People who have lost the middle, ring and little fingers of the right hand at the knuckle keep a thumb and index finger, but cannot carry a bag or hold a tool. They need a passive partial hand prosthesis: three jointed fingers worn on what remains of the hand. The wearer closes a finger by pushing it against something. It must then stay shut under load, and open again without help from the other hand. Thumb, index finger and wrist must stay free, and the left hand alone must be able to put the prosthesis on.

It is worn outdoors and in the wet, washed with soap, and dropped now and then. Each wearer's hand is scanned. It ends about 26 mm short of the line where the new knuckle axes belong.

The maker is a small precision machine shop. It cannot lay up laminates, and lots this small do not pay for production moulds in steel.

| Need | Target or limit |
|---|---|
| Volume | 150 a year, each fitted to one wearer |
| Finger length, knuckle to tip, as on the left hand | 90, 80 and 70 mm, ±5 mm |
| Knuckle spacing, given by the hand | 20.8 and 19.4 mm; fingers must not rub |
| Short load hanging from one flexed finger | 90 kg (880 N) |
| Pull on a finger's mounting, along the finger | 1,334 N |
| Side load on a fingertip | 98 N |
| Knuckle travel | at least 80° |
| Steps between holding positions | 20° at most |
| Life | 300,000 closings |
| Mass, complete | 260 g at most |
| Drop | 1 m |
| Cost of parts and assembly | 3,500 dollars at most |

**Design reasoning**

**What 90 kg does to a knuckle**

A bag's handle settles in the middle of the first segment's pad, 20.75 mm from the middle finger's knuckle. The knuckle must hold 880 N × 20.75 mm = 18.3 N m. The ring and little fingers see 15.6 and 14.3 N m, at 17.75 and 16.25 mm. This load sizes nearly everything. The side load and the pull on the mounting are checked afterwards.

**Three joints, one push**

The wearer gives one push, so the three joints of a finger must move together.

| Coupling | Verdict |
|---|---|
| A lock in every joint | nine locks to set and release; too slow and too heavy |
| Cords over pulleys | a cord only pulls, so opening needs a second set |
| Crossed links | push and pull, with plain pins; chosen |

A rack link pivots on the base 8.6 mm from the knuckle axis, crosses the first segment and drives the middle link's horns. A thin coupler does the same for the fingertip. With 90° at the knuckle, the middle joint closes about 69° and the end joint about 47°. The segments are 39 + 25.5 + 26.5, 33 + 22 + 24.5 and 30 + 20 + 19 mm.

**Where the teeth go**

| Lock | At 18.3 N m |
|---|---|
| Friction disc, 4.6 mm radius, friction 0.15 | 18,300 / (0.15 × 4.6) = 27 kN of clamping; impossible here |
| Toothed wheel on the knuckle | the rack link's eye leaves 5.5 mm of radius, so a 15° step gives a 1.4 mm tooth |
| Teeth on the rack link | it slides about 9 mm past the pawl in 60°, so five teeth stand about 2.2 mm apart; chosen |

The pawl's lever is shortest at the first lock, about 6.3 mm on the middle finger, so it pushes with 18.3 / 6.3 = 2.9 kN. The teeth are 7 mm wide with 0.85 mm of flat flank: 2,900 / (7 × 0.85) = 490 MPa. The worst root, on the little finger, comes to about 690 MPa. Hardened 420 stainless yields at about 1,450 MPa.

Ten teeth would give a finer grasp. Over the same travel each tooth shrinks to 4/9, and the little finger's root rises to 690 × 9/4 = 1,550 MPa, past yield. So there are five, locking from 17° to 77° in steps of 14 to 17°.

The pawl also bends the rack link. The link is therefore 6 to 6.3 mm deep under its last tooth.

**Opening without the other hand**

A release button alone would need a free hand. Instead, the pawl has a peaked cam with a sprung ball against it, so it rests either engaged or lifted. The teeth lift it about 9°, short of the peak at 14.5°. Pushed on to 90°, the finger runs a set screw in the rack link under the pawl and lifts it to 17°, over the peak. The finger then springs open, and beaks on the middle link press the pawl down again. A paddle on the pawl's tail releases it by hand. Round an object that stops the finger short, the wearer has no other release, so the paddle must be reshaped to yield to a table edge pressed in close to the knuckle, but not to the broader push on the finger's back that closes it. The push it takes with the teeth loaded has to be worked out, and a bigger paddle is easier to knock by accident.

The return spring gives about 49 N mm open and 87 N mm shut. Its 0.8 mm square wire sees 6 × 87 / 0.8³ = 1,020 MPa, or about 1,140 with curvature, so I ask for wire of at least 1,900 MPa.

**The knuckle itself**

The first segment straddles the base on a 5 mm hardened pin in a bronze bush, which is also the spring's arbor. I estimate 3.3 kN there. The 1.8 mm bore leaves 17.2 mm² of pin, so double shear is 3,300 / (2 × 17.2) = 96 MPa. The aluminium cheeks bear 3,300 / (2 × 5 × 1.4) = 236 MPa, against a yield of about 500.

Titanium would also carry this. But it weighs 1.6 times as much for the same shape and is slower to mill, so mass and the cost limit both favour 7075.

**Holding metal fingers in a plastic shell**

The shell is different for every wearer. Laminate is ruled out, and printed nylon needs no mould. Its walls grow from 2 mm at the wrist to 4 mm behind the knuckles.

Screws straight into nylon would creep, so each finger screws to an aluminium anchor, bonded in. A flat cotter passes through the anchor and the shell, in case the epoxy cracks. The load's moment about the cotter is 880 × (20.75 + 17.6) = 33.7 N m. Over 17.4 mm between heel and tail, that is 1.9 kN. The heel's 76 mm² end then presses on the nylon with 26 MPa, against a strength of 48.

A 1.5 mm silicone liner lies against the skin. The strap buttons over a stud on the back, with three keyholes 12 mm apart, so that the left hand can fasten it.

**What each piece is made of**

Base, anchor, pawl, tip link, spring, pins and caps are common to all three fingers, which turns 150 a year into 450 or more.

| Pieces | Material | Process and what it asks |
|---|---|---|
| Shell, covers, hoods | PA12 | nylon powder printing; undercuts are free |
| Liner, grips | silicone | pressed in moulds, which can't be production steel and whose material is still to be settled; grips go straight onto their covers |
| Base, main, middle and tip links, anchors, cotters | 7075-T6, hard anodised | milled; inside corners fit the cutters |
| Rack links, pawls | 420 stainless | milled, hardened, bores ground; rack teeth wire-eroded in one cut |
| Couplers | 301 stainless | laser cut, holes reamed |
| Knuckle pins, axles | 420 stainless | turned, hardened, ground |
| Caps, bushes, coupler and tip pins | phosphor bronze | turned |
| Return springs | 301 stainless | coiled from square wire |
| Liner anchors, strap stud | 303 stainless | turned |
| Strap, pull tab | coated webbing | laser cut; strap shaped over a form |

Dowels, screws, set screws and spring plungers are bought. There are no cables or hoses.

**Putting it together, and getting back in**

1. Screw the plunger into the main link and the trip screw into the rack link. Pass the rack link through, lay in the pawl and press its pin.
2. Rivet the coupler at both ends. Add the middle link, its pin, the axles and the caps.
3. Press the bush through the spring in the base. Wind the spring 115°, then fit the knuckle and rack pins.
4. Set the plunger and trip screw, try every lock, then fit the covers. The fingertip is screwed and bedded in epoxy.
5. Bond anchors and cotters into the shell. Screw on the fingers, then fit liner and strap.

Four screws release a finger from its anchor. The first and middle covers come off with two each. The pivots need food-safe oil.

**Check against the brief**

| Target | Verdict |
|---|---|
| Volume, one wearer each | to be shown in production; the shell is printed from each scan |
| Lengths | met: 91, 79.5 and 69 mm |
| Spacing | met: about 2.6 and 1.5 mm between pads |
| 880 N | not met on the middle pad at the first two locks; the teeth's sums hold on the first pad at all five locks, which is to be tested; for the middle pad at the last three, and for the rack link's bending, no sum is shown yet, and both have to be worked out before release |
| 1,334 N pull | to be tested; 1,334 / (4 × 3.4 mm²) = 98 MPa on average in the mounting screws |
| 98 N sideways | to be tested; links estimated at about 360 MPa |
| Opening without the other hand | not met round an object that stops the finger short, where only the paddle releases it, by the other hand; an empty finger is pushed on to 90°, which is to be tested |
| Travel | met: 90° |
| Steps | met: 17° at most |
| 300,000 closings | to be tested |
| Mass | about 236 g as modelled, within the limit; to be worked out again with the stouter lock |
| Wet use, washing, drop | to be tested |
| Free thumb, index finger and wrist; one-handed fitting | to be tested on the wearer |
| Cost | not costed yet, so parts and assembly must be priced before release; common pieces, 7075, one-cut teeth and printed shells serve it |

The trade-offs I accept are the coarse grasp and the mass; the others stay open:

- 880 N square on the middle pad at the first two locks, on a fingertip, or on all three fingers at once is more than this carries. Whatever snaps drops the load, so the rack link, its teeth and the pawl must grow until the middle pad holds at every lock, and under a fingertip's overload a link must bend before a tooth snaps. Their sizes have to be worked out, and may use up the 24 g still free; the mounting screws must be checked under the same load.
- With the load deep in the hook, unloaded tooth roots yield locally in compression, and can crack there as the load comes and goes. Rounder roots or a deeper link must end that.
- Five positions make a coarse grasp. At the last lock the ring and little tips still stand about 18 and 15 mm off the palm.
- Resetting the pawl leaves the spring little to spare if the pivots run dry. Soap washes the oil out, and a pawl left lifted can't lock, so the reset has to be worked out for dry pivots and the spring or cam changed to suit.
- Mass is about 15% over my own aim of 205 g.

The model that follows has neither the new paddle nor the stouter lock, and both hold up its release, as do the tooth roots and the dry reset.

design.py (build123d, millimetres) builds the pieces and their assembly, and ends with product, the parts list, where each made piece names the folder of its shop programs. Its other words: bodies: what moves as one, the first standing still; joins: how the copies of a body hold; order: each copy with the way it comes from, and how far; show: about six seconds of the product at work; stands: false if it is held, hung or bolted down; mounted: what a wall, door or bench holds; yearly: how many are made in a year; spec: the ratings, loads, sizes and flows of such a product; tolerances: datums, sizes and fits that matter, by piece. Part 1 of 2:

FILE: design.py
"""Passive ratcheting partial hand prosthesis: three linkage digits on a socket for a right hand."""

import math
from functools import cache
from itertools import accumulate

from build123d import *


# A digit's own frame: origin on the knuckle pivot B1, x to the tip, y to the back of the hand, z across.
# Widths named _HALF are measured from the digit's middle plane.

# Linkage
A1 = Vector(-1.8, -8.4)  # rack link on the base
B3_RISE = 1.8  # middle joint above the knuckle
DROOP = 15  # of the open digit's outer segments
HORN = Vector(-10, 4.4)  # pivot A2 from the middle joint, along the middle link
LUG = Vector(-4.5, -4.6)  # pivot B2 from the middle joint
TIP_LUG = Vector(-5, 5.2)  # pivot D from the end joint
FLEXION = 90
SIDE_PLAY = 0.1

# The links' blocks are sawn with the plate's thickness along the pins. A stepped punch centres the pins, and retaining compound seals them.
# Pivots, teeth and cam are oiled with food-safe mineral oil
MAIN_PIN, MAIN_PIN_HOLE = 4, 3.985  # hardened m6 dowels of rack link and pawl, 0.011 to 0.027 tight in their H6 holes
HORN_PIN, HORN_PIN_HOLE = 3, 2.985  # the same, 0.011 to 0.023 tight
KNUCKLE_PIN, KNUCKLE_HEAD, KNUCKLE_BORE = 5, 0.3, 1.8  # pressed in, then spun into a countersink at both ends; hollow for lightness
COUPLER_PIN, RIVET_HEAD = 2.5, 0.5  # riveted into a countersink at both ends
AXLE, AXLE_BORE = 4, 2.5  # shut in by their caps; hollow for lightness
TIGHT, RUNNING, LEAD_IN = 0.02, 0.03, 0.3  # ground pins are TIGHT over size
BUSH_SEAT, BUSH_TIGHT = 6.3, 0.03  # a bush's bore closes by half its interference
CAP_D, CAP_THICK, CAP_RIM, CAP_SEAT, CAP_LID = 8.5, 1, 0.4, 5.5, 0.6

# Anchor and base
SEAT_R, SEAT_X = 15, -6
SEAT_CENTRE = Vector(SEAT_X - SEAT_R, 0)
ANCHOR_HALF, ANCHOR_THICK, ANCHOR_ARC, ANCHOR_LUG_X = 6, 4, 60, -11  # past its arc the seat runs straight out to the heel
TAIL_X, TAIL_Y = -21.5, -1.2
COTTER_AT, COTTER_WIDE, COTTER_THICK, COTTER_LONG, COTTER_PLAY = Vector(-17.6, -10.6), 8, 3, 24, 0.06
BASE_HALF, TOE_X, SOLE_Y, FOOT_Y, FORK_X = 6.5, -12, -9.2, -5.2, -5.1
RAIL_CENTRE, RAIL_R, BASE_HUB_R = Vector(-0.4, -6.5), 6.2, 5
RAIL_REACH = RAIL_CENTRE.length + RAIL_R
PALM_SCREW_X, PALM_SCREW_Z, PALM_SCREW_SINK = -8.3, 2.8, 1.4
BACK_SCREW_ANGLE, BACK_SCREW_Z, BACK_SCREW_LONG, BACK_SCREW_SINK, BACK_PAD, BACK_PAD_END = 45, 2.9, 6, 2, 4.4, 3.2
MOUNT_SCREW, MOUNT_PITCH, MOUNT_HOLE, SCREW_ROOM = 2.5, 0.45, 2.7, 4.9  # the counterbore takes an ISO 7380 head

# Links
RACK_HALF, SHANK_HALF, RACK_EYE, HORN_EYE = 3.5, 3, 3.1, 2.5  # the rack link is widest at its teeth
SLOT_HALF, FORK_HALF = RACK_HALF + SIDE_PLAY, SHANK_HALF + SIDE_PLAY
HUB_R, HUB_HALF, MAIN_HALF = 4.6, 8.3, 5.8
TAPER_FROM, TAPER_TO, TAPER_R, ARCH_X, ARCH_Y, BRIDGE_X, BRIDGE_Y = 14.2, 17, 7, 17, -3.6, 1.3, 5.8
PAWL_EYE, PAWL_EYE_HALF, BAND_Y = 4.2, 7, 4.4  # a raised band round the pawl's pin, above BAND_Y
JOINT_R, JOINT_HALF, HORN_R, LUG_R = 5.2, 7.4, 2.7, 2.4
END_R, END_HALF, WINDOW_X = 4.5, 5.3, 6
TIP_HALF, STUB_END, STUB_DEEP = 3.7, 12, 6
COUPLER_THICK, COUPLER_EYE, COUPLER_SLOT = 1.5, 2.2, 1.7
CORNER = 1.6  # inside corners left by a 3 mm cutter

# Ratchet. One tooth carries the whole rated load, so the teeth are few and stout
TEETH, FIRST_LOCK, LAST_LOCK, BACKLASH = 5, 17, 77, 0.25  # the open digit rests on its stop, with backlash at the nose
TOOTH_ANGLE, SHORTEST_BACK = 76, 0.5  # a gap between flank and back is a little blunter than the nose, which seats in its root
TOOTH_HIGH, TOOTH_GRADE, ROOT_R, TOOTH_BAND = 1.25, 1.1, 0.3, 1.6  # the tips are cut down to lands, and the nose is rounded like the roots
NOSE = Vector(7.6, -2.5)  # from the pawl's pin
NOSE_FROM_A2 = Vector(-3.9, -1)
BELLY, BELLY_LONG = 163, 2.8  # direction and length of the nose's underside
PAWL_HUB_R, HUB_RELIEF = 3, 0.4  # the hub's unloaded side is thinned, so that the trip screw passes under it
DOG_HALF, DOG_LONG, DOG_THICK, DOG_SLOPE = 5.7, 1.2, 1.9, 178
DOG_GAP_HALF, DOG_GAP_R = RACK_HALF + 0.8, 0.79  # the teeth pass between the dogs
PADDLE_HALF, PADDLE_END, STEM_HALF = 4.5, Vector(-8.6, 8), 1.3
# The pawl's angle on its cam's peak, on the trip screw, released, and under the beaks of the open digit; the teeth lift it 9
PEAK_LIFT, TRIP_LIFT, PAWL_LIFT, RESET_LIFT = 14.5, 17, 24, 4
CAM_R, PEAK_R, CAM_FLANK, CAM_BACK = 4.3, 0.3, 31, 10  # the steep flank seats the pawl; the flat back lets the return spring reset it
BOSS_FRONT, BOSS_LONG, BOSS_HALF, BOSS_SIDE = -5, 4.2, 3, 4.3
# The plunger is screwed in until it touches the seated pawl, and then PLUNGER_SET further; the cam's peak presses it in by 0.5 more
PLUNGER_D, PLUNGER_PITCH, PLUNGER_LONG, PLUNGER_STROKE, PLUNGER_SET, BALL_R = 4, 0.7, 9, 1.5, 0.45, 0.9
TRIP_D, TRIP_PITCH, TRIP_LONG, TRIP_CHAMFER, TRIP_ANGLE = 1.6, 0.35, 5, 0.2, 118  # the trip screw is set with the first cover off, the plunger with the digit shut
RAMP_FOOT, RAMP_ANGLE, RAMP_LONG, RAMP_WIDE, GROOVE_ANGLE = 0.7, 32, 2.5, 2.2, 26  # the trip screw runs along a groove under the pawl, onto a ramp
BEAK_X, BEAK_R, BEAK_TOP, BEAK_ARCH, BEAK_ARCH_R = 5.3, 0.5, Vector(5, 1.8), Vector(7.45, -1.2), 1.7  # from the pawl's pin, on the open digit

# Return spring: square 1.4310 spring wire of at least 1,900 MPa, for 300,000 full strokes in this small room. It gives 49 N mm open and 87 shut
WIRE, COIL_R, COIL_PITCH, COILS, PRELOAD = 0.8, 3.95, 0.85, 10, 115
WIRE_EDGE, COIL_GAP = 0.1, 0.65  # the gap to the rack link is wider than the coil's play on its arbor
SPRING_HALF, SPRING_ROOM_Y, SPRING_ROOM_CORNER = 4.9, (-5.3, 6.6), 1.3
SPRING_FOOT = Vector(FORK_X + WIRE / 2, -4)
SPRING_ARM = Vector(4.4, BRIDGE_Y - WIRE / 2)

# Covers
GRIP_THICK, PRINT_PLAY, COVER_RIM = 1, 0.25, 0.3
COVER_SCREW_HALF, LAP_HALF, EAR_R = 7.2, 6.1, 3
FIRST_COVER_X, FIRST_PAD_Y = 10.3, -10
WAY_FOOT, WAY_LONG = Vector(10, -8), 11  # the sloping floor of the first cover's groove, 0.5 or more from the moving rack link
FIRST_SCREW_Y, FIRST_SCREW_HALF = 1, 8  # on bosses, so that the tips stay clear of the rack link
TIP_BOND, TIP_FLOOR, TIP_SCREW_D = 0.2, 2, 2  # epoxy fills the gap round the stub, so that the socket's walls carry the fingertip
TIP_NOTCH_X, TIP_NOTCH_D = -4, 9  # an arch in the fingertip's back edge
KEY_MOUTH, KEY_FLOOR, KEY_DEEP = 1.4, 2.2, 1  # undercut pockets that lock the grips to their covers
MIDDLE_SCREW = Vector(-10, 1.2)  # from the end joint


def turned(point, angle, about=Vector()):
    return (Vector(point) - about).rotate(Axis.Z, angle) + about


def polar(radius, angle):
    return turned((radius, 0), angle)


def heading(way):
    return math.degrees(math.atan2(way.Y, way.X))


def crossing(a, ra, b, rb):
    """The point ra from a and rb from b, left of the line from a to b."""
    span = (b - a).length
    return a + polar(ra, heading(b - a) + math.degrees(math.acos((ra**2 + span**2 - rb**2) / (2 * ra * span))))


class Digit:
    """One size of digit: its place on the socket, its three segments, the half widths of its pads, its rack link's depths and way, and its pivots."""

    def __init__(self, name, knuckle, segments, pads, blunt, rack_depths, way_slope):
        self.name, self.pads, self.blunt = name, pads, blunt
        self.first, self.second, self.third = segments
        self.under_last_tooth, self.under_horn_pin = rack_depths
        self.way_end = WAY_FOOT + polar(WAY_LONG, way_slope)
        self.b3 = Vector(self.first, B3_RISE)
        self.a2, self.b2 = (self.b3 + turned(p, -DROOP) for p in (HORN, LUG))
        self.d = Vector(self.second, 0) + TIP_LUG
        self.nose = self.a2 + NOSE_FROM_A2
        self.pawl = self.nose - NOSE
        self.cover_end = self.first - 7.8
        self.cover_screw = Vector((TAPER_TO + self.cover_end) / 2, FIRST_SCREW_Y)
        self.at = Plane(knuckle, (0, 0, 1), (-1, 0, 0)).location
        self.at_pawl = self.at * Pos(self.pawl)
        self.at_middle = self.at * Pos(self.b3) * Rot(Z=-DROOP)
        self.at_tip = self.at_middle * Pos(self.second, 0)

    def rack_ends(self, flexion):
        a1 = turned(A1, flexion)
        return a1, crossing(a1, (self.a2 - A1).length, self.b3, HORN.length)

    def rack_tilt(self, flexion):
        """How far the rack link has turned against the main link."""
        a1, a2 = self.rack_ends(flexion)
        return heading(a2 - a1) - heading(self.a2 - A1)

    def on_rack(self, point, flexion):
        """Where a point of the main link lies on the rack link at that flexion."""
        return A1 + turned(point - turned(A1, flexion), -self.rack_tilt(flexion))

    @cache
    def clicks(self):
        """The flexions at which the pawl locks, spaced so that the teeth's uncut heights fall evenly, by TOOTH_GRADE in all."""
        steps = [k / 10 for k in range(10 * FIRST_LOCK, 10 * LAST_LOCK + 1)]
        rise = lambda a, b: (self.on_rack(self.nose, a) - self.on_rack(self.nose, b)).dot(polar(1, TOOTH_ANGLE - self.rack_tilt(a)))
        heights = dict(zip(steps, accumulate(map(rise, steps, steps[1:]), initial=0)))
        shares = list(accumulate((TOOTH_GRADE ** (-k / (TEETH - 2)) for k in range(TEETH - 1)), initial=0))
        return [min(steps, key=lambda flexion: abs(heights[flexion] - heights[LAST_LOCK] * share / shares[-1])) for share in shares]

    def teeth(self):
        """Each tooth's root, and the tilt at which its flank lies flat on the pawl's nose. The first is the open digit's gap."""
        locks = [(self.on_rack(self.nose, flexion), self.rack_tilt(flexion)) for flexion in self.clicks()]
        return [(self.nose + polar(BACKLASH, BELLY - 180), 0), *locks]

    def trip_point(self):
        """The tip of the trip screw, whose edge has run down the ramp and lifted the pawl over its cam's peak at full flexion."""
        on_ramp = NOSE + polar(RAMP_FOOT, BELLY) + polar(0.2, RAMP_ANGLE + 90)
        edge = self.on_rack(self.pawl + turned(on_ramp, TRIP_LIFT), FLEXION)
        return edge + turned((TRIP_CHAMFER, TRIP_D / 2), TRIP_ANGLE)


MIDDLE = Digit("Middle finger", (21.2, 0, 116.5), (39, 25.5, 26.5), (9.2, 8.6, 8.2), 2.2, (6.3, 5.7), 25)
RING = Digit("Ring finger", (0.4, 0, 114), (33, 22, 24.5), (9, 8.7, 8.7), 2.7, (6, 4.8), 33)
LITTLE = Digit("Little finger", (-19, 0, 108), (30, 20, 19), (8.9, 8.1, 7.6), 2.5, (6, 4.8), 35)
DIGITS = (MIDDLE, RING, LITTLE)

# Socket, in the product's frame. Rows across the hand: the little finger's edge (x, z), the thumb's edge (x, z),
# y of the palm, y of the back
HAND = [
    ((-25, 14), (26, -14), -18.5, 24, 3),
    ((-23.5, 30), (32, 1), -19, 24, 3.3),
    ((-22, 48), (46, 17), -19, 24, 3.5),
    ((-23, 62), (59, 40), -18, 23, 3.5),
    ((-24.3, 75), (61, 70), -14.8, 21.5, 4.2),
    ((-26.8, 87), (57.5, 90), -12.5, 20, 6),
    ((-28, 95), (55, 104), -11.5, 18, 7),
    ((-27.8, 102), (54, 116), -9.5, 15, 7),
    ((-26.5, 109), (53, 126), -7, 10.5, 6),
]
KNUCKLE_RIDGE = [((-25, 114), (52, 131), -4, 5.5, 5), ((-22, 116), (50, 133), -1.5, 2, 5)]
SHELL_WALL, LINER_WALL = 2.5, 1.5
SWELL = [(-0.5, -0.5), (-0.2, -0.5), (0, -0.5), (0.2, 0), (0.7, 0.5), (1.5, 1.5), (1, 1), (0, 0), (0, 0)]
# The hand ends on this line (x, z), beside the index finger; the end is flat between two y, and rounds off to the walls
STUMP, STUMP_Y, STUMP_ROUND = [(-40, 79.5), (29.8, 94)], (-7, 13.5), 8
# Trim lines (x, z). Those round wrist and thumb lie on the heel of the palm and run toward the back along TRIM_WAY
TRIM_Y, TRIM_WAY = -17, Vector(0.7, 1, 0)
WRIST_Z, WRIST_RELIEF = 50, 0.015  # below this height they rise toward the back, so that the wrist can bend
SHELL_TRIM = [(-60, 43), (-37, 38), (-25, 30.5), (-15, 21.5), (-2, 15), (6, 13.5), (10, 17), (9.5, 26), (9, 36), (13, 53), (20, 67), (29, 76), (39, 81), (48, 85), (75, 92)]
LINER_TRIM = [(-60, 35), (-37, 30), (-26, 23), (-10, 12), (2, 5.5), (10, 6), (15, 12), (15, 21), (13.5, 31), (14, 40), (18, 52.5), (24, 63), (33, 71), (42, 76), (50, 79.5), (75, 86)]
SHELL_INDEX = [(29.55, 98), (29.5, 92), (32.3, 86.7), (39, 85.5), (48, 88.5), (56, 93), (70, 102)]
LINER_INDEX = [(32, 102), (33.2, 97), (36.5, 94), (45, 93), (55, 97.5), (70, 107)]
LEDGE, LEDGE_Y = [(-32, 94), (-13, 95.4), (-6, 100.6), (35, 106), (35, 130), (-32, 130)], -8.3  # the palm steps back under the digits
COLLAR_TOP = 117
BOND = 0.25  # filled with structural epoxy, on blasted and primed nylon; waxed dummy screws keep it out of the threads

# Strap: it crosses the heel of the hand, and winds round the base of the thumb to the back
STRAP_WIDE, STRAP_THICK, STRAP_SLOPE, STRAP_HOLE, STRAP_HOLE_PITCH = 15, 2, -27, 4.2, 12
STRAP_SCREW = Vector(-5.8, -20.4, 32)
STRAP_FLAT = (-3.6, 22)  # along the strap from its screw
END_BEND = (12, 64, 90)  # inner radius, angle, slope of the bend's axis
THUMB_BEND = (22.5, 180, 42)  # behind the thumb
STRAP_BACK_SCREW, KEYHOLES, STRAP_TAIL = 20, (-1, 0, 1), 20  # three lengths, and a tail to pull on
STRAP_BACK = STRAP_BACK_SCREW + STRAP_HOLE_PITCH + STRAP_TAIL
STUD_NECK, STUD_BORE, STUD_FOOT, STUD_HIGH, KEYHOLE, KEYHOLE_SLIT = 5.4, 4.2, 0.6, 2.9, 5.6, (5, 0.8)
TAB_WIDE, TAB_LONG, TAB_ANGLE = 13, 18.3, 41
NUT_THREAD, NUT_FLANGE, NUT_FLANGE_THICK, NUT_HEX = 4, 10, 0.6, 5.8
SEAT_D, SEAT_THICK, PAD_D, NUT_GRIP = 11, 2.8, 12.4, 3.6  # the shell's boss, the liner's pad in it, and the depth of the buried flange
LINER_SCREWS = [Vector(-2, 24.7, 52), Vector(-2, 23.2, 73)]


# Sketch helpers


def eye(centre, radius):
    """A node of an outline: it runs round this circle, which is a hollow if the radius is negative."""
    return Vector(centre), radius, 0


def corner(point, rounding=0):
    return Vector(point), 0, rounding


def outline(*nodes):
    """The face inside tangent lines from node to node, anticlockwise."""
    runs, edges = [], []
    for (a, ra, _), (b, rb, _) in zip(nodes, nodes[1:] + nodes[:1]):
        way = heading(b - a) - math.degrees(math.asin((rb - ra) / (b - a).length))
        runs.append([a + polar(ra, way - 90), b + polar(rb, way - 90), way])
    for k, (_, _, rounding) in enumerate(nodes):
        before, after = runs[k - 1], runs[k]
        back = rounding * abs(math.tan(math.radians(after[2] - before[2]) / 2))
        before[1], after[0] = before[1] - polar(back, before[2]), after[0] + polar(back, after[2])
    for before, after in zip(runs, runs[1:] + runs[:1]):
        edges.append(Edge.make_line(before[0], before[1]))
        if (after[0] - before[1]).length > 1e-6:
            edges.append(Edge.make_tangent_arc(before[1], polar(1, before[2]), after[0]))
    return Face(Wire(edges))


def polygon(*points):
    """A face from points (x, y) or (x, y, corner radius)."""
    return outline(*(corner(p[:2], *p[2:]) for p in points))


def plan(y, *points):
    """A face at height y, symmetric about the digit's middle plane, from points (x, half width[, corner radius])."""
    return Plane.XZ.offset(-y) * polygon(*((p[0], -p[1], *p[2:]) for p in points), *points[::-1])


def across(face, half):
    """Extrudes a side view to both sides of the middle plane."""
    return Solid.extrude(Pos(Z=-half) * face, (0, 0, 2 * half))


def upward(y0, y1, *points):
    """Extrudes a plan from y0 to y1."""
    return Solid.extrude(plan(y0, *points), (0, y1 - y0, 0))


def pin_hole(centre, diameter):
    return Solid.make_cylinder(diameter / 2, 40, Plane(Vector(centre) - Vector(0, 0, 20)))


def bore(place, diameter, depth, start=0):
    """A hole along a screw's shank, from start to depth under its head."""
    return Solid.make_cylinder(diameter / 2, depth - start, Plane(place).offset(-depth))


def facing(point, way):
    return Plane(Vector(point), z_dir=Vector(way)).location


def both_sides(point, half):
    return [facing((point.X, point.Y, side * half), (0, 0, side)) for side in (1, -1)]


def taper(place, top_d, bottom_d, depth, start=0):
    """A cone from start to depth under a place."""
    return Solid.make_cone(bottom_d / 2, top_d / 2, depth - start, Plane(place).offset(-depth))


def lead_ins(centre, diameter, half, size=LEAD_IN):
    """The chamfers at both mouths of a pin's hole."""
    return [taper(place, diameter + 2 * size, diameter - 2 * size, 2 * size) for place in both_sides(centre, half)]


PALM_SCREWS = [facing((PALM_SCREW_X, SOLE_Y + PALM_SCREW_SINK, side * PALM_SCREW_Z), (0, -1, 0)) for side in (1, -1)]
BACK_SCREWS = [facing(SEAT_CENTRE + polar(SEAT_R + BACK_PAD - BACK_SCREW_SINK, BACK_SCREW_ANGLE) + Vector(0, 0, side * BACK_SCREW_Z), polar(1, BACK_SCREW_ANGLE)) for side in (1, -1)]
TIP_SCREW = facing((STUB_END + TIP_FLOOR, 0, 0), (1, 0, 0))
THREAD_DEEP = 4.3
COTTER = Plane(COTTER_AT, (0, 0, 1), (0, 1, 0))


# Metal pieces of a digit


SEAT_END = SEAT_CENTRE + polar(SEAT_R, ANCHOR_ARC)
HEEL = SEAT_END + polar((SEAT_END.X - SEAT_CENTRE.X) / math.sin(math.radians(ANCHOR_ARC)), ANCHOR_ARC + 90)


def anchor_side(margin=0):
    """The side view of an anchor, grown by margin on all sides but its seat and the end of its heel."""
    inner = SEAT_R - ANCHOR_THICK - margin
    nook, end = Vector(ANCHOR_LUG_X - margin, TAIL_Y + margin), Vector(TAIL_X - margin, FOOT_Y - margin)
    with BuildSketch(mode=Mode.PRIVATE) as side:
        with BuildLine():
            seat = CenterArc(SEAT_CENTRE, SEAT_R, 0, ANCHOR_ARC)
            start = math.degrees(math.acos((nook.X - SEAT_CENTRE.X) / inner))
            back = CenterArc(SEAT_CENTRE, inner, start, 90 - start)
            Polyline(SEAT_END, HEEL, back @ 1)
            Polyline(back @ 0, nook, (end.X, nook.Y), end, (SEAT_X, end.Y), seat @ 0)
        make_face()
        for point in (back @ 0, nook):
            fillet(side.vertices().sort_by_distance(point)[0], CORNER - margin)
    return side.face()


def cotter_way(play):
    """The slot for a cotter, from its floor out through the back of the hand."""
    with BuildPart(mode=Mode.PRIVATE) as way:
        with BuildSketch(COTTER):
            SlotOverall(COTTER_WIDE + play, COTTER_THICK + play)
        extrude(amount=2 * COTTER_LONG)
    return way.part


@cache
def make_anchor():
    """The curved plate that is bedded in the shell. A load on the digit presses its heel on the shell, and pulls its tail against the cotter."""
    with BuildPart() as anchor:
        extrude(anchor_side(), ANCHOR_HALF, both=True)
        add(cotter_way(COTTER_PLAY), mode=Mode.SUBTRACT)
        add([bore(p, MOUNT_SCREW, BACK_PAD + ANCHOR_THICK) for p in BACK_SCREWS], mode=Mode.SUBTRACT)
        add([bore(p, MOUNT_SCREW, FOOT_Y - p.position.Y + THREAD_DEEP) for p in PALM_SCREWS], mode=Mode.SUBTRACT)
    return anchor.part


@cache
def make_anchor_cotter():
    """A flat pin that goes in from the back, through the anchor's heel and tail and the shell between and beyond them."""
    with BuildPart() as cotter:
        with BuildSketch():
            SlotOverall(COTTER_WIDE, COTTER_THICK)
        extrude(amount=COTTER_LONG)
    return cotter.part


SEAT_RELIEF, SEAT_RELIEF_D = Vector(SEAT_X - 0.95, FOOT_Y + 0.45), 2.3  # clears the anchor's corner


@cache
def make_base():
    """A fork with two round rails, a foot for the palm screws and a pad for the back screws."""
    on_pad = lambda along: SEAT_CENTRE + turned((SEAT_R + BACK_PAD, along), BACK_SCREW_ANGLE)
    with BuildPart() as base:
        with BuildSketch() as side:
            with BuildLine():
                heel = Vector(RAIL_CENTRE.X - math.sqrt(RAIL_R**2 - (SOLE_Y - RAIL_CENTRE.Y) ** 2), SOLE_Y)
                front, chin, brow, nape = RAIL_CENTRE + polar(RAIL_R, 0), Vector(BRIDGE_Y, -1), Vector(BASE_HUB_R, 3), Vector(-1.6, 6.5)
                seat = CenterArc(SEAT_CENTRE, SEAT_R, 0, BACK_SCREW_ANGLE + math.degrees(math.asin(BACK_PAD_END / SEAT_R)))
                Polyline(seat @ 0, (SEAT_X, FOOT_Y), (TOE_X, FOOT_Y), (TOE_X, SOLE_Y), heel)
                RadiusArc(heel, front, -RAIL_R)
                Polyline(front, chin, brow, nape, on_pad(-BACK_PAD_END), on_pad(BACK_PAD_END), seat @ 1)
            make_face()
            for point, radius in ((heel, CORNER), (brow, 3.5), (nape, 3.5)):
                fillet(side.vertices().sort_by_distance(point)[0], radius)
            with Locations(SEAT_RELIEF):
                Circle(SEAT_RELIEF_D / 2, mode=Mode.SUBTRACT)
        extrude(amount=BASE_HALF, both=True)
        fillet(base.edges().filter_by(Axis.Y).filter_by_position(Axis.X, TOE_X - 0.1, TOE_X + 0.1), 2.5)
        fillet(base.edges().filter_by(Axis((0, 0, 0), polar(1, BACK_SCREW_ANGLE))), 3)
        extrude(polygon((TOE_X, SOLE_Y), (TOE_X, -20), (20, -20), (20, 20), (FORK_X, 20), (FORK_X, SOLE_Y)), FORK_HALF, both=True, mode=Mode.SUBTRACT)
        with BuildSketch(Plane.YZ.offset(FORK_X)):
            with Locations((SPRING_ROOM_Y[0], 0)):
                RectangleRounded(SPRING_ROOM_Y[1] - SPRING_ROOM_Y[0], 2 * SPRING_HALF, SPRING_ROOM_CORNER, align=(Align.MIN, Align.CENTER))
        extrude(amount=20, mode=Mode.SUBTRACT)
        add([pin_hole((0, 0), BUSH_SEAT), pin_hole(A1, MAIN_PIN_HOLE), *lead_ins(A1, MAIN_PIN, BASE_HALF)], mode=Mode.SUBTRACT)
        add([bore(p, MOUNT_HOLE, BACK_PAD + 1) for p in BACK_SCREWS], mode=Mode.SUBTRACT)
        add([bore(p, MOUNT_HOLE, 3) for p in PALM_SCREWS], mode=Mode.SUBTRACT)
        add([bore(p, SCREW_ROOM, 0, -5) for p in PALM_SCREWS + BACK_SCREWS], mode=Mode.SUBTRACT)
    return base.part


MAIN_PLAN = [(-10, HUB_HALF), (TAPER_FROM, HUB_HALF), (TAPER_TO, MAIN_HALF, TAPER_R), (60, MAIN_HALF)]
PALM_BRIDGE_FROM, PALM_BRIDGE_TO, COUPLER_SLOT_END = 11.3, 3.6, 8.9  # behind the middle joint
PALM_BRIDGE_Y, DECK_Y = -0.4, 7  # a screwdriver reaches the plunger over the deck
BRIDGE_STEP = 1  # in the palm bridge's inner edge, which the rack link passes as the digit shuts


def palm_edge(digit):
    """The main link's outline from the knuckle to the coupler's lug."""
    return eye((0, 0), HUB_R), corner((9, ARCH_Y), 10), corner((ARCH_X, ARCH_Y), 10), eye(digit.b2, LUG_R)


@cache
def make_main_link(digit):
    """Two cheeks, joined at the back by the plunger's bridge and at the palm by the coupler's."""
    pawl, b3, saddle = digit.pawl, digit.b3, digit.a2.Y - HORN_R
    boss, boss_back, boss_top = pawl.X + BOSS_FRONT, pawl.X + BOSS_FRONT - BOSS_LONG, pawl.Y + BOSS_HALF
    dog_seat = digit.nose - Vector(0, 0.05)
    deck = [corner((boss_back + CORNER, DECK_Y), 3.2)] * (boss_back > BRIDGE_X) + [corner((0.2, DECK_Y), 3)]
    with BuildPart() as link:
        side = outline(
            *palm_edge(digit), eye(b3, JOINT_R), eye((b3.X - 3.8, saddle + CORNER), -CORNER),
            eye((digit.a2.X - 1, saddle + 3.2), -3.2), corner(dog_seat),
            eye(dog_seat + polar(BELLY_LONG - 0.5, BELLY) + polar(CORNER, BELLY - 90), -CORNER), eye(pawl, PAWL_EYE), *deck)
        extrude(side, HUB_HALF, both=True)
        raised = polygon((0, BAND_Y), (digit.a2.X - 0.4, BAND_Y), (digit.a2.X - 6.4, BAND_Y + 6), (digit.a2.X - 6.4, 20), (0, 20))
        add(upward(-20, DECK_Y, *MAIN_PLAN) + across(raised, PAWL_EYE_HALF), mode=Mode.INTERSECT)
        block = outline(
            corner((boss_back - 2, BRIDGE_Y)), corner((pawl.X, BRIDGE_Y)), corner((pawl.X, boss_top)), corner((boss_back, boss_top), 0.5),
            corner((boss_back, DECK_Y), CORNER), corner((boss_back - 2, DECK_Y)))
        extrude(block, BOSS_SIDE, both=True)
        # Room for the base's rails, the rack link and pawl, and the middle joint
        wide = BASE_HALF + SIDE_PLAY
        add(upward(-20, BRIDGE_Y, (-10, wide), (RAIL_REACH + 0.8, wide, 2.1), (TAPER_TO - 0.8, FORK_HALF), (TAPER_TO, FORK_HALF)), mode=Mode.SUBTRACT)
        add(upward(-20, 20, (-10, wide), (BRIDGE_X, wide, CORNER)), mode=Mode.SUBTRACT)
        add(upward(-20, PALM_BRIDGE_Y, (0, FORK_HALF), (b3.X - PALM_BRIDGE_FROM, FORK_HALF, CORNER)), mode=Mode.SUBTRACT)
        add(upward(PALM_BRIDGE_Y - BRIDGE_STEP, 0, (0, FORK_HALF), (b3.X - PALM_BRIDGE_FROM + BRIDGE_STEP, FORK_HALF, CORNER)), mode=Mode.SUBTRACT)
        add(upward(PALM_BRIDGE_Y, 20, (boss, SLOT_HALF, CORNER), (60, SLOT_HALF)), mode=Mode.SUBTRACT)
        add(upward(-20, 20, (b3.X - PALM_BRIDGE_TO, SLOT_HALF, CORNER), (60, SLOT_HALF)), mode=Mode.SUBTRACT)
        add(upward(-20, 20, (b3.X - COUPLER_SLOT_END, COUPLER_SLOT / 2, 0.8), (60, COUPLER_SLOT / 2)), mode=Mode.SUBTRACT)
        add(bore(facing((boss, pawl.Y, 0), (1, 0, 0)), PLUNGER_D, BOSS_LONG + 1, -1), mode=Mode.SUBTRACT)
        holes = [((0, 0), KNUCKLE_PIN), (pawl, MAIN_PIN_HOLE), (digit.b2, COUPLER_PIN), (b3, AXLE), (digit.cover_screw, 2)]
        add([pin_hole(*hole) for hole in holes], mode=Mode.SUBTRACT)
        add(lead_ins(pawl, MAIN_PIN, PAWL_EYE_HALF), mode=Mode.SUBTRACT)
        add(lead_ins(Vector(), KNUCKLE_PIN, HUB_HALF, KNUCKLE_HEAD) + lead_ins(digit.b2, COUPLER_PIN, MAIN_HALF, RIVET_HEAD), mode=Mode.SUBTRACT)
    return link.part


NOTCH_FROM, NOTCH_TO, NOTCH_WIDE, NOTCH_FLOOR, NOTCH_R, NOTCH_SLOPE = -2.5, 11, 3.2, -7, 0.5, TRIP_ANGLE - 90  # along the rack link's shank


def tooth_line(digit):
    """The corners of the toothed edge with their radii, from the horn's eye to the heel: root, back, land and flank in turn."""
    teeth = digit.teeth()
    on_back = lambda root, tilt, length=0: root + polar(max(length, SHORTEST_BACK), TOOTH_ANGLE + 90 - tilt)
    rest = teeth[0][0]
    line = [(rest + polar(1.1, TOOTH_ANGLE), 0), (rest, ROOT_R)]
    for (gap, gap_tilt), (root, tilt) in zip(teeth, teeth[1:]):
        flank = polar(1, 90 - tilt)
        tip = root + flank * TOOTH_HIGH
        back = (tip - gap).dot(flank) / polar(1, TOOTH_ANGLE + 90 - gap_tilt).dot(flank)
        line += [(on_back(gap, gap_tilt, back), 0), (tip, 0), (root, ROOT_R)]
    return [*line, (on_back(*teeth[-1]), 0)]


def trip_place(digit):
    return facing(digit.trip_point() - polar(TRIP_LONG, TRIP_ANGLE), polar(-1, TRIP_ANGLE))


@cache
def make_rack_link(digit):
    """A cranked bar, deepest where the pawl bends it. Its saw teeth follow the path of the pawl's nose, on a band wider than the shank."""
    _, first, *_, last = (root for root, _ in digit.teeth())
    rack = [corner(point, radius) for point, radius in tooth_line(digit)]
    heel, under = rack[-1][0], polar(TOOTH_BAND, -60)
    with BuildPart(mode=Mode.PRIVATE) as notch:
        add(upward(-20, NOTCH_FLOOR, (NOTCH_FROM, NOTCH_WIDE / 2, 1.55), (NOTCH_TO, NOTCH_WIDE / 2, 1.55)))
        fillet(notch.faces().sort_by(Axis.Y)[-1].edges(), NOTCH_R)
    with BuildPart() as link:
        side = outline(
            eye(A1, RACK_EYE), corner((5.4, -7.9), 8), corner(last + Vector(2.8, -digit.under_last_tooth), 12), corner(digit.a2 + Vector(-1.8, -digit.under_horn_pin), 8), eye(digit.a2, HORN_EYE),
            *rack, corner(heel + polar(2.4, TRIP_ANGLE + 90), 0.2), eye((0, 0), -(COIL_R + WIRE / 2 + COIL_GAP)))
        extrude(side, RACK_HALF, both=True)
        wide = outline(corner(heel + under, 1), corner(first + under, 8), eye(digit.a2, HORN_EYE + 1), corner(heel - under))
        add(upward(-20, 20, (-20, SHANK_HALF), (60, SHANK_HALF)) + across(wide, RACK_HALF), mode=Mode.INTERSECT)
        add(notch.part, rotation=(0, 0, NOTCH_SLOPE), mode=Mode.SUBTRACT)
        add([pin_hole(A1, MAIN_PIN + RUNNING), pin_hole(digit.a2, HORN_PIN + RUNNING)], mode=Mode.SUBTRACT)
        add(bore(trip_place(digit), TRIP_D, TRIP_LONG, -5), mode=Mode.SUBTRACT)
    return link.part


DOG_END = NOSE - polar(DOG_LONG, BELLY)
DOG_TOP = DOG_END + Vector(0, DOG_THICK)
CAM_PEAK = polar(CAM_R - PEAK_R, 180 - PEAK_LIFT)  # the centre of its rounding
RAMP = Plane(NOSE + polar(RAMP_FOOT, BELLY), polar(1, RAMP_ANGLE + 90), polar(-1, RAMP_ANGLE))
GROOVE = Plane(RAMP.origin + RAMP.x_dir * RAMP_LONG, polar(-1, GROOVE_ANGLE), polar(1, GROOVE_ANGLE - 90))
PAWL_PLAN = [(-9.5, PADDLE_HALF - 1.3), (-8, PADDLE_HALF), (-5.4, PADDLE_HALF), (-4.4, 3.4), (-4.4, STEM_HALF), (-2.2, STEM_HALF), (-0.6, RACK_HALF), (10, RACK_HALF)]


def on_dog(x):
    return DOG_TOP + polar((x - DOG_TOP.X) / math.cos(math.radians(DOG_SLOPE)), DOG_SLOPE)


@cache
def make_pawl():
    """Paddle, peaked cam, nose and two dogs in one piece, round its pin."""
    tail_stop, throat = turned((BOSS_FRONT, BOSS_HALF), -PAWL_LIFT), turned((BOSS_FRONT, BOSS_HALF - 1.1), -PAWL_LIFT)
    back, flank = 180 - PAWL_LIFT - CAM_BACK, 180 + CAM_FLANK  # the ways that the cam's two faces look
    belly = NOSE + polar(BELLY_LONG, BELLY)
    with BuildPart(mode=Mode.PRIVATE) as fork:  # the nose's rounding runs on along the dogs' inner edges
        extrude(outline(corner(belly), corner(NOSE - polar(2 * DOG_LONG, BELLY)), corner(NOSE + Vector(0, 10))), DOG_HALF, both=True)
        add(upward(-20, 20, (NOSE.X, DOG_GAP_HALF, DOG_GAP_R), (20, DOG_GAP_HALF)), mode=Mode.SUBTRACT)
        fillet(fork.edges().sort_by_distance(NOSE)[0], ROOT_R)
    with BuildPart() as pawl:
        side = outline(
            eye((0, HUB_RELIEF), PAWL_HUB_R), corner(belly + polar(0.5, BELLY), 1.1), corner(NOSE, ROOT_R), corner(NOSE + Vector(0, 2.7), 0.8),
            corner((0, 4.3), 20), eye(PADDLE_END, 0.55), corner(tail_stop + polar(0.5, 180 - PAWL_LIFT)), eye(throat, -1.1),
            corner(CAM_PEAK + turned((PEAK_R, -0.7), back)), eye(CAM_PEAK, PEAK_R), corner(CAM_PEAK + turned((PEAK_R, 2.3), flank)))
        extrude(side, RACK_HALF, both=True)
        add(upward(-20, 20, *PAWL_PLAN), mode=Mode.INTERSECT)
        dog = outline(corner(belly), corner(DOG_END, 0.4), corner(DOG_TOP, 0.6), corner(on_dog(belly.X)))
        add(across(dog, DOG_HALF) & fork.part)
        with BuildSketch(RAMP):
            RectangleRounded(2 * RAMP_LONG, RAMP_WIDE, 1.05)
        extrude(amount=5, mode=Mode.SUBTRACT)
        with BuildSketch(GROOVE):
            RectangleRounded(12, RAMP_WIDE, 1.05, align=(Align.MIN, Align.CENTER))
        extrude(amount=5, mode=Mode.SUBTRACT)
        add(pin_hole((0, 0), MAIN_PIN + RUNNING), mode=Mode.SUBTRACT)
    return pawl.part


MIDDLE_PLAN = [(-20, JOINT_HALF), (5.8, JOINT_HALF), (7.9, END_HALF), (40, END_HALF)]
MIDDLE_BACK, MIDDLE_BRIDGE_Y, WAY_HALF = Vector(WINDOW_X, 5.8), 3.6, 2.9
WAY_R = 2  # blends the bridge into the cheeks, where a side load on the fingertip bends it
STOP_Y = turned(HORN, -DROOP).Y - HORN_R  # the horns' undersides, which lie flat on the main link when the digit is open
BEAK = turned(on_dog(BEAK_X) + polar(BEAK_R, DOG_SLOPE - 90), RESET_LIFT)


@cache
def make_middle_link(digit):
    """Two cheeks with a bridge. As the digit opens, the beaks on its horns slide up the dogs of a released pawl, and press it back over its cam."""
    by_pawl = lambda point: HORN + turned(NOSE_FROM_A2 - NOSE + point, DROOP)
    end = Vector(digit.second, 0)
    with BuildPart() as link:
        side = outline(
            eye((0, 0), JOINT_R), eye(end, END_R), corner(MIDDLE_BACK, 20), eye(HORN, HORN_R), corner(by_pawl(BEAK_TOP), 1.2), eye(by_pawl(BEAK), BEAK_R),
            eye(by_pawl(BEAK_ARCH), -BEAK_ARCH_R), eye(HORN + polar(0.35, DROOP - 90), HORN_R - 0.35))
        extrude(side, JOINT_HALF, both=True)
        add(upward(-20, 20, *MIDDLE_PLAN), mode=Mode.INTERSECT)
        add(upward(-20, 20, (-WINDOW_X, MAIN_HALF + SIDE_PLAY, 1.1), (WINDOW_X, MAIN_HALF + SIDE_PLAY, 1.1)), mode=Mode.SUBTRACT)
        add(upward(-20, 20, (-20, SLOT_HALF), (0, SLOT_HALF)), mode=Mode.SUBTRACT)
        add(upward(-20, STOP_Y, (-20, MAIN_HALF + SIDE_PLAY), (0, MAIN_HALF + SIDE_PLAY)), rotation=(0, 0, DROOP), mode=Mode.SUBTRACT)
        add(upward(-20, 20, (end.X - 8.2, TIP_HALF + SIDE_PLAY, 1.1), (40, TIP_HALF + SIDE_PLAY)), mode=Mode.SUBTRACT)
        # The coupler's way
        with BuildSketch(Plane.YZ):
            with Locations((MIDDLE_BRIDGE_Y, 0)):
                RectangleRounded(20, 2 * WAY_HALF, WAY_R, align=(Align.MAX, Align.CENTER))
        extrude(amount=40, mode=Mode.SUBTRACT)
        add(upward(-20, 20, (0.5 * end.X, WAY_HALF, 1.1), (40, WAY_HALF)), mode=Mode.SUBTRACT)
        add([pin_hole(*hole) for hole in (((0, 0), CAP_SEAT), (end, CAP_SEAT), (HORN, HORN_PIN_HOLE), (middle_screw(digit), 2))], mode=Mode.SUBTRACT)
        add(lead_ins(HORN, HORN_PIN, JOINT_HALF), mode=Mode.SUBTRACT)
    return link.part


def middle_screw(digit):
    return Vector(digit.second, 0) + MIDDLE_SCREW


TIP_GROOVE_Y, TIP_GROOVE = 2.3, 1.6


@cache
def make_tip_link():
    """Three leaves round the end joint, a slotted lug for the coupler and a stub for the fingertip."""
    with BuildPart() as link:
        side = outline(
            eye((0, 0), END_R - 0.1), corner((5.8, -END_R + 0.1), 0.5), corner((7.2, -STUB_DEEP / 2), CORNER), corner((STUB_END, -STUB_DEEP / 2), 0.5),
            corner((STUB_END, STUB_DEEP / 2), 0.5), corner((4, STUB_DEEP / 2), 3), eye(TIP_LUG, LUG_R), corner((-4.5, 2), CORNER))
        extrude(side, TIP_HALF, both=True)
        with Locations(*((0, 0, side * (COUPLER_THICK + TIP_GROOVE) / 2) for side in (1, -1))):
            add(upward(-20, TIP_GROOVE_Y, (-20, TIP_GROOVE / 2), (5, TIP_GROOVE / 2, 0.78)), mode=Mode.SUBTRACT)
        # The coupler's slot is at full width past the eye; its round end lies beyond
        clear = TIP_LUG.X + COUPLER_EYE + 0.15
        add(upward(-20, TIP_GROOVE_Y, (-20, COUPLER_SLOT / 2), (clear, COUPLER_SLOT / 2)), mode=Mode.SUBTRACT)
        add(upward(TIP_GROOVE_Y, 20, (-20, COUPLER_SLOT / 2), (clear + 0.8, COUPLER_SLOT / 2, 0.8)), mode=Mode.SUBTRACT)
        add([pin_hole((0, 0), AXLE), pin_hole(TIP_LUG, COUPLER_PIN), *lead_ins(TIP_LUG, COUPLER_PIN, TIP_HALF, RIVET_HEAD)], mode=Mode.SUBTRACT)
        add(bore(TIP_SCREW, TIP_SCREW_D, TIP_SCREW.position.X - STUB_END + THREAD_DEEP), mode=Mode.SUBTRACT)
    return link.part


@cache
def make_coupler(digit):
    """A thin bar, bowed to pass under the middle joint's axle."""
    waist = lambda centre, way, side: eye(centre + polar(3.6, way) + polar(4.3, way + side * 90), -3)
    knee = Vector(1.8, -3.6)
    far = heading(knee - digit.d)
    with BuildPart() as coupler:
        side = outline(
            eye(LUG, COUPLER_EYE), corner(knee + Vector(0.7, -1.6), 6), waist(digit.d, far, 1), eye(digit.d, COUPLER_EYE),
            waist(digit.d, far, -1), corner(knee + Vector(-0.6, 1.2), 4))
        extrude(side, COUPLER_THICK / 2, both=True)
        add([pin_hole(p, COUPLER_PIN + RUNNING) for p in (LUG, digit.d)], mode=Mode.SUBTRACT)
    return coupler.part


@cache
def make_axle(half):
    """Hardened. Its chamfers stand outside the thin cheeks, so that it bears on the whole of them."""
    with BuildPart() as axle:
        Cylinder((AXLE + TIGHT) / 2, 2 * (half + LEAD_IN))
        chamfer(axle.edges().filter_by(GeomType.CIRCLE), LEAD_IN)
        Hole(AXLE_BORE / 2)
    return axle.part


@cache
def make_knuckle_pin():
    """Hardened where it runs in the bush; its soft ends are spun flush."""
    with BuildPart() as pin:
        Cylinder((KNUCKLE_PIN + TIGHT) / 2, 2 * HUB_HALF)
        add(lead_ins(Vector(), KNUCKLE_PIN, HUB_HALF, KNUCKLE_HEAD))
        Hole(KNUCKLE_BORE / 2)
    return pin.part


RIVET_SHANK = COUPLER_PIN - 0.01


@cache
def make_riveted_pin(half):
    """A pivot of the coupler, with a turned head at one end and a spun one at the other, both flush."""
    with BuildPart() as pin:
        Cylinder(RIVET_SHANK / 2, 2 * half)
        add(lead_ins(Vector(), COUPLER_PIN, half, RIVET_HEAD))
    return pin.part


BUSH_BORE = KNUCKLE_PIN + TIGHT + RUNNING + BUSH_TIGHT / 2


@cache
def make_knuckle_bush():
    """The knuckle pin's bronze bearing. It is also the spring's arbor, and holds it in the base while the main link is put on."""
    with BuildPart() as bush:
        Cylinder((BUSH_SEAT + BUSH_TIGHT) / 2, 2 * BASE_HALF)
        chamfer(bush.edges().filter_by(GeomType.CIRCLE), LEAD_IN)
        Hole(BUSH_BORE / 2)
    return bush.part


CAP_SHANK, CAP_BORE = JOINT_HALF - MAIN_HALF - SIDE_PLAY, AXLE + TIGHT + RUNNING + BUSH_TIGHT / 2


@cache
def make_joint_cap():
    """A domed, closed bronze bush in the middle link's cheek, in which the axle's end runs."""
    with BuildPart() as cap:
        with BuildSketch(Plane.XZ):
            with BuildLine():
                flange = Polyline((0, CAP_THICK), (0, 0), (CAP_D / 2, 0), (CAP_D / 2, CAP_RIM))
                TangentArc(flange @ 0, flange @ 1, tangent=(1, 0))
            make_face()
        revolve()
        Cylinder((CAP_SEAT + BUSH_TIGHT) / 2, CAP_SHANK, align=(Align.CENTER, Align.CENTER, Align.MAX))
        chamfer(cap.edges().sort_by(Axis.Z)[0], LEAD_IN)
        add(bore(Pos(Z=CAP_THICK - CAP_LID), CAP_BORE, 3), mode=Mode.SUBTRACT)
    return cap.part


SPRING_LEGS = [math.sqrt(tip.length**2 - COIL_R**2) for tip in (SPRING_FOOT, SPRING_ARM)]
COIL_START = heading(SPRING_FOOT) - math.degrees(math.atan2(SPRING_LEGS[0], COIL_R))
COIL_ANGLE = 360 * COILS + (COIL_START - heading(SPRING_ARM) - math.degrees(math.atan2(SPRING_LEGS[1], COIL_R))) % 360
COIL_RISE = Vector(0, 0, COIL_PITCH * COIL_ANGLE / 720)

@cache
def make_return_spring():
    """Closing the digit winds it tighter."""
    with BuildPart() as spring:
        with BuildLine():
            coil = Edge.make_helix(COIL_PITCH, 2 * COIL_RISE.Z, COIL_R).moved(Plane(COIL_RISE, polar(1, COIL_START), (0, 0, -1)).location)
            add(coil)
        with BuildSketch(Plane(coil @ 0, polar(1, COIL_START), coil % 0)):
            RectangleRounded(WIRE, WIRE, WIRE_EDGE)
        sweep(is_frenet=True)
        for end, tip in ((coil @ 0, SPRING_FOOT + COIL_RISE), (coil @ 1, SPRING_ARM - COIL_RISE)):
            extrude(spring.faces().filter_by(GeomType.PLANE).sort_by_distance(end)[0], (tip - end).length, dir=(tip - end).normalized())
    return spring.part


# Covers: a printed nylon core, primed, with a silicone grip moulded onto its palm side and keyed into it


def oval(a, b, power, count=24):
    """Points round a full oval of half axes a and b, from the top; power 2 is an ellipse."""
    ways = [polar(1, 90 + 360 * k / count) for k in range(count)]
    return [(a * w.X * r, b * w.Y * r) for w in ways for r in [(abs(w.X) ** power + abs(w.Y) ** power) ** (-1 / power)]]


def ring(points):
    return Wire([Edge.make_spline(points, periodic=True, parameters=list(range(len(points) + 1)))])


def limb(rows, power):
    """A smooth body along x through rows (x, half width, y of the palm side, y of the widest line, y of the back)."""
    return Solid.make_loft([ring([(x, mid + v * (top - mid if v > 0 else mid - low), u) for u, v in oval(half, 1, power)]) for x, half, low, mid, top in rows])


def band(start, end, start_arch, end_arch):
    """What lies between two arched ends, seen from the palm."""
    with BuildPart(mode=Mode.PRIVATE) as between:
        with BuildSketch(Plane.XZ):
            with BuildLine():
                near = ThreePointArc((start - start_arch, -10), (start, 0), (start - start_arch, 10))
                far = ThreePointArc((end + end_arch, -10), (end, 0), (end + end_arch, 10))
                Line(near @ 0, far @ 0)
                Line(near @ 1, far @ 1)
            make_face()
        extrude(amount=20, both=True)
    return between.part


def cushion(rows, power, ends, palm):
    """The outside of a grip: a barrel with rounded ends, up to its seam."""
    with BuildPart(mode=Mode.PRIVATE) as pad:
        add(limb(rows, power))
        add(band(*ends), mode=Mode.INTERSECT)
        fillet([edge for face in pad.faces().filter_by(GeomType.CYLINDER) for edge in face.edges()], 0.9)
        add(palm, mode=Mode.INTERSECT)
    return pad.part


def with_rim(ends):
    return band(ends[0] - COVER_RIM, ends[1] + COVER_RIM, *ends[2:])


SEAMS = {"first": ARCH_Y - 0.5, "middle": -1.4, "tip": -2.6}  # where the grips end


def palm_of(part, digit):
    """All that lies on the palm side of a grip's seam; the fingertip's seam rises toward the joint."""
    y = SEAMS[part]
    seam = [(digit.third - 4, y, 6), (digit.third - 9, 0, 6), (-30, 0)] if part == "tip" else [(-30, y)]
    return across(polygon((-30, -30), (60, -30), (60, y), *seam), 30)


@cache
def first_skin(digit):
    """The solid core and the grip's outside on the first segment."""
    half, start, end = digit.pads[0], FIRST_COVER_X - 2, digit.cover_end + 2
    rows = [(start, half - 0.4, FIRST_PAD_Y, -1, 9), ((2 * start + end) / 3, half, FIRST_PAD_Y + 0.3, -1, 9), (end, half - 1, -7.6, -1, 9)]
    ends = (FIRST_COVER_X + 0.6, digit.cover_end - 1.6, 0.4, 2.4)
    core = limb([(x, w - GRIP_THICK, low + GRIP_THICK, *rest) for x, w, low, *rest in rows], 3) & with_rim(ends)
    return core, cushion(rows, 3, ends, palm_of("first", digit))


@cache
def middle_skin(digit):
    """The same on the middle segment; the core's back runs on over the joint as a hood."""
    half, end = digit.pads[1], digit.second - 5
    ends = (8.8, end - 0.4, 3.4, -0.8)
    rows = [(4, half - 0.3, -8.3, 0.1, 9.5), ((end + 6) / 2, half + 0.2, -8.8, 0.1, 9.5), (end + 2, half - 1.3, -7.6, 0.1, 9.5)]
    inner = half - GRIP_THICK + 0.1
    core = limb([(-17, inner - 0.3, -7, 0.1, 8.9), (4, inner, -7.5, 0.1, 9.7), (end + 3, inner - 0.8, -6.7, 0.1, 8.6)], 3.2)
    hood = upward(HORN.Y + HORN_R + PRINT_PLAY, 20, (-15.5, inner - 2.2, 4), (12, inner - 1))
    return core & (with_rim(ends) + hood), cushion(rows, 3.2, ends, palm_of("middle", digit))


def fingertip(digit, less):
    """A fingertip, less than its grip all round."""
    half, full, length = digit.pads[2] - less, 0.5 * digit.third, digit.third - less
    mid, belly, back = -1.8, 6.3 - less, lambda x: 10.3 - less - 4 * x / digit.third
    rows = [(x, half - 0.017 * (full - x) ** 2, mid - belly + 0.014 * (full - x) ** 2, mid, mid + back(x)) for x in (-2 + (full + 2) * k / 4 for k in range(4))]
    for angle in (0, 15, 30, 45, 60, 74, 85):
        way = polar(1, angle)
        way /= (way.X**digit.blunt + way.Y**digit.blunt) ** (1 / digit.blunt)
        x = full + (length - full) * way.Y
        rows.append((x, half * way.X, mid - belly * way.X, mid, mid + back(x) * way.X))
    return limb(rows, 2.4)


@cache
def tip_skin(digit):
    ends = (5.2, 40, 0.4, 1)
    hood = upward(END_R + 0.5, 20, (-1.2, 7, 3), (12, 7))
    return fingertip(digit, 0.8) & (with_rim(ends) + hood), fingertip(digit, 0) & (band(*ends) & palm_of("tip", digit))


@cache
def grip_keys(skin, digit):
    """Rows of pockets that widen inward, along a grip's ends and seams. A row is its x, and its angles from the palm to each side."""
    rows = {
        first_skin: [(FIRST_COVER_X + 3.7, (34, 55)), (digit.cover_end - 3.2, (16, 48))],
        middle_skin: [(10.1, (28,)), (digit.second - 7, (22,))],
        tip_skin: [(7.6, (22, 55, 88)), (0.6 * digit.third, (22, 80)), (digit.third - 4, (30, 66))],
    }[skin]
    core, keys = skin(digit)[0], []
    for x, angles in rows:
        for way in (Vector(0, -1, 0).rotate(Axis.X, side * angle) for angle in angles for side in (1, -1)):
            point, normal = max(core.find_intersection_points(Axis((x, -1, 0), way)), key=lambda hit: hit[0].dot(way))
            keys.append(taper(facing(point, normal), KEY_MOUTH, KEY_FLOOR, KEY_DEEP, -0.1))
    return keys


def first_screws(digit):
    return both_sides(digit.cover_screw, FIRST_SCREW_HALF)


def first_bosses(digit):
    return [bore(p, 2 * EAR_R, 3) for p in first_screws(digit)]


def middle_screws(digit):
    return both_sides(middle_screw(digit), COVER_SCREW_HALF)


def screw_seats(places):
    """Countersinks for ISO 10642 M2."""
    with BuildPart(mode=Mode.PRIVATE) as seat:
        with BuildSketch(Plane.XZ):
            Polygon((0, -2.5), (1.25, -2.5), (1.25, -1), (2.4, 0.15), (2.4, 3), (0, 3), align=None)
        revolve()
    return [p * seat.part for p in places]


def rails_way():
    """What the base's rails sweep, with clearance."""
    return pin_hole((0, 0), 2 * RAIL_REACH + 0.6)


@cache
def make_first_cover(digit):
    """A saddle that bears on the main link's palm edges from end to end; its sides spring onto the cheeks."""
    with BuildPart() as cover:
        add(first_skin(digit)[0])
        add(first_bosses(digit))
        extrude(polygon((0, ARCH_Y), (TAPER_TO - 0.8, ARCH_Y, 2), (TAPER_TO + 0.2, BAND_Y - PRINT_PLAY, 2), (digit.first - 9.6, BAND_Y - PRINT_PLAY, 2), (digit.first - 5.6, -0.5), (60, -0.5), (60, 20), (0, 20)), 20, both=True, mode=Mode.SUBTRACT)
        bed = outline(*palm_edge(digit), corner((60, digit.b2.Y - LUG_R)), corner((60, 20)), corner((0, 20)))
        extrude(bed, MAIN_HALF, both=True, mode=Mode.SUBTRACT)
        add(across(bed, 20) & upward(-20, 20, (0, HUB_HALF + PRINT_PLAY), (TAPER_FROM, HUB_HALF + PRINT_PLAY), (TAPER_TO + 0.5, MAIN_HALF - 0.1, TAPER_R), (TAPER_TO + 5, MAIN_HALF - 0.1)), mode=Mode.SUBTRACT)
        way = outline(corner((0, WAY_FOOT.Y)), corner(WAY_FOOT), corner(digit.way_end), corner((digit.way_end.X, 5)), corner((0, 5)))
        extrude(way, FORK_HALF + 0.3, both=True, mode=Mode.SUBTRACT)  # the rack link's way
        add(rails_way(), mode=Mode.SUBTRACT)
        add(screw_seats(first_screws(digit)) + grip_keys(first_skin, digit), mode=Mode.SUBTRACT)
    return cover.part


@cache
def middle_sleeve(digit):
    """Cover and hood as one, round the middle link."""
    end = Vector(digit.second, 0)
    with BuildPart(mode=Mode.PRIVATE) as sleeve:
        add(middle_skin(digit)[0])
        room = outline(eye((0, 0), JOINT_R), eye(end, END_R), corner(end + Vector(END_R, END_R)), corner(MIDDLE_BACK + Vector(0, PRINT_PLAY)), corner((0, 6.6)))
        add(across(room, 20) & upward(-20, 20, *((x + PRINT_PLAY, half) for x, half in MIDDLE_PLAN)), mode=Mode.SUBTRACT)
        extrude(polygon((0, -6.6), (8.5, -6.6), (12, -5.2), (40, -5.2), (40, 6.4), (end.X - 10, 6.4), (0, 3)), COUPLER_SLOT / 2 + 0.3, both=True, mode=Mode.SUBTRACT)
        extrude(polygon((end.X - 4.6, 0.8), (40, 0.8), (40, 12), (end.X - 9.6, 12)), 20, both=True, mode=Mode.SUBTRACT)
        add(upward(0, 20, (end.X - 9, TIP_HALF + 0.3, 0.8), (40, TIP_HALF + 0.3)), mode=Mode.SUBTRACT)  # relief for the tip link's lug
    return sleeve.part


def ears(digit, back=0, grown=0, reach=COVER_SCREW_HALF):
    """The middle cover's two ears, which lap over the hood."""
    screw, radius, foot = middle_screw(digit), EAR_R + grown, SEAMS["middle"]
    rear, top = screw.X - radius - back, screw.Y + radius
    ear = polygon((rear, foot), (screw.X + radius, foot), (screw.X + radius, top, radius - 0.2), (rear, top, radius - 0.2))
    return [Solid.extrude(Pos(Z=side * LAP_HALF) * ear, (0, 0, side * (reach - LAP_HALF))) for side in (1, -1)]


@cache
def make_middle_cover(digit):
    """The palm half; two screws hold it and the hood, so that both come off with the linkage left together."""
    with BuildPart() as cover:
        add(middle_sleeve(digit))
        add(palm_of("middle", digit), mode=Mode.INTERSECT)
        add(ears(digit))
        add(screw_seats(middle_screws(digit)) + grip_keys(middle_skin, digit), mode=Mode.SUBTRACT)
    return cover.part


@cache
def make_hood(digit):
    with BuildPart() as hood:
        add(middle_sleeve(digit))
        add(Pos(Y=PRINT_PLAY) * palm_of("middle", digit), mode=Mode.SUBTRACT)
        add(ears(digit, back=15, grown=PRINT_PLAY, reach=10), mode=Mode.SUBTRACT)
        add(screw_seats(middle_screws(digit)), mode=Mode.SUBTRACT)
    return hood.part


@cache
def make_tip_cover(digit):
    stub, low = STUB_DEEP / 2 + TIP_BOND, -END_R + 0.1 - TIP_BOND
    with BuildPart() as cover:
        add(tip_skin(digit)[0])
        room = polygon((-5, low), (6, low), (7.5, -stub), (STUB_END, -stub), (STUB_END, stub), (4.6, stub), (-5, 8.2))
        extrude(room, TIP_HALF + TIP_BOND, both=True, mode=Mode.SUBTRACT)
        add([bore(TIP_SCREW, TIP_SCREW_D + 0.3, TIP_FLOOR + 1), bore(TIP_SCREW, 4.2, 0, -20)], mode=Mode.SUBTRACT)
        add(bore(facing((TIP_NOTCH_X, 20, 0), (0, 1, 0)), TIP_NOTCH_D, 20), mode=Mode.SUBTRACT)
        add(grip_keys(tip_skin, digit), mode=Mode.SUBTRACT)
    return cover.part


@cache
def make_grip(skin, digit):
    core, outside = skin(digit)
    with BuildPart() as grip:
        add(outside)
        add(core - grip_keys(skin, digit), mode=Mode.SUBTRACT)
    return grip.part


# Socket


def hand_form(rows, wall):
    """The hand's shape, wall inside the shell's outer face."""
    sections = []
    for (x0, z0), (x1, z1), palm, back, power in rows:
        a, b = Vector(x0, (palm + back) / 2, z0), Vector(x1, (palm + back) / 2, z1)
        size = ((b - a).length / 2 - wall, (back - palm) / 2 - wall)
        points = oval(*size, power, 32)[:16] + oval(*size, 2.8, 32)[16:]
        sections.append(ring([(a + b) / 2 + (b - a).normalized() * u + Vector(0, v, 0) for u, v in points[24:] + points[:24]]))
    return Solid.make_loft(sections)


def beyond_stump(wall):
    """What lies past the hand's rounded end, grown by wall."""
    (x0, z0), (x1, z1) = STUMP
    along = Vector(x1 - x0, 0, z1 - z0)
    palm, back = Vector(STUMP_Y[0], z0) + Vector(0.58, -1) * wall, Vector(STUMP_Y[1], z0) - Vector(0.58, 1) * wall
    with BuildPart(mode=Mode.PRIVATE) as block:
        end = outline(corner(palm + polar(25, 240)), corner(palm, STUMP_ROUND - wall), corner(back, STUMP_ROUND - wall), corner(back + polar(25, -60)), corner((40, 150)), corner((-40, 150)))
        add(Solid.extrude(Plane.YZ.offset(x0) * end, along * (1 + wall / along.X)))
        fillet([edge for edge in block.faces().sort_by(Axis.X)[-1].edges() if edge.center().Z < z1 + 1], 1 + wall)
    return block.part


def opening(line, closing, way=Vector(0, 1, 0), relief=0):
    """What a trim line takes away."""
    along, loops = list(accumulate(map(math.dist, line, line[1:]), initial=0)), []
    for depth in (-15, 50):
        points = [Vector(x, TRIM_Y, z + depth * relief * max(WRIST_Z - z, 0)) + way * depth for x, z in line + closing]
        edge = Edge.make_spline(points[: len(line)], parameters=along)
        loops.append(Wire([edge, *Wire.make_polygon([*points[len(line) - 1 :], points[0]], close=False).edges()]))
    return Solid.make_loft(loops, ruled=True)


def wrist_opening(line):
    return opening(line, [(100, line[-1][1]), (100, -90), (line[0][0], -90)], TRIM_WAY, WRIST_RELIEF)


def liner_openings():
    collar = polygon((-30, 100), (-12, 100), (-5, COLLAR_TOP, 7), (8.5, COLLAR_TOP, 7), (17.5, 100), (30, 100), (30, 150), (-30, 150))
    return [wrist_opening(LINER_TRIM), opening(LINER_INDEX, [(70, 150), (LINER_INDEX[0][0], 150)]), Solid.extrude(Plane.YZ.offset(25) * collar, (10, 0, 0))]


def sloped(angle):
    """A direction in the plane of the palm."""
    return Vector(math.cos(math.radians(angle)), 0, math.sin(math.radians(angle)))
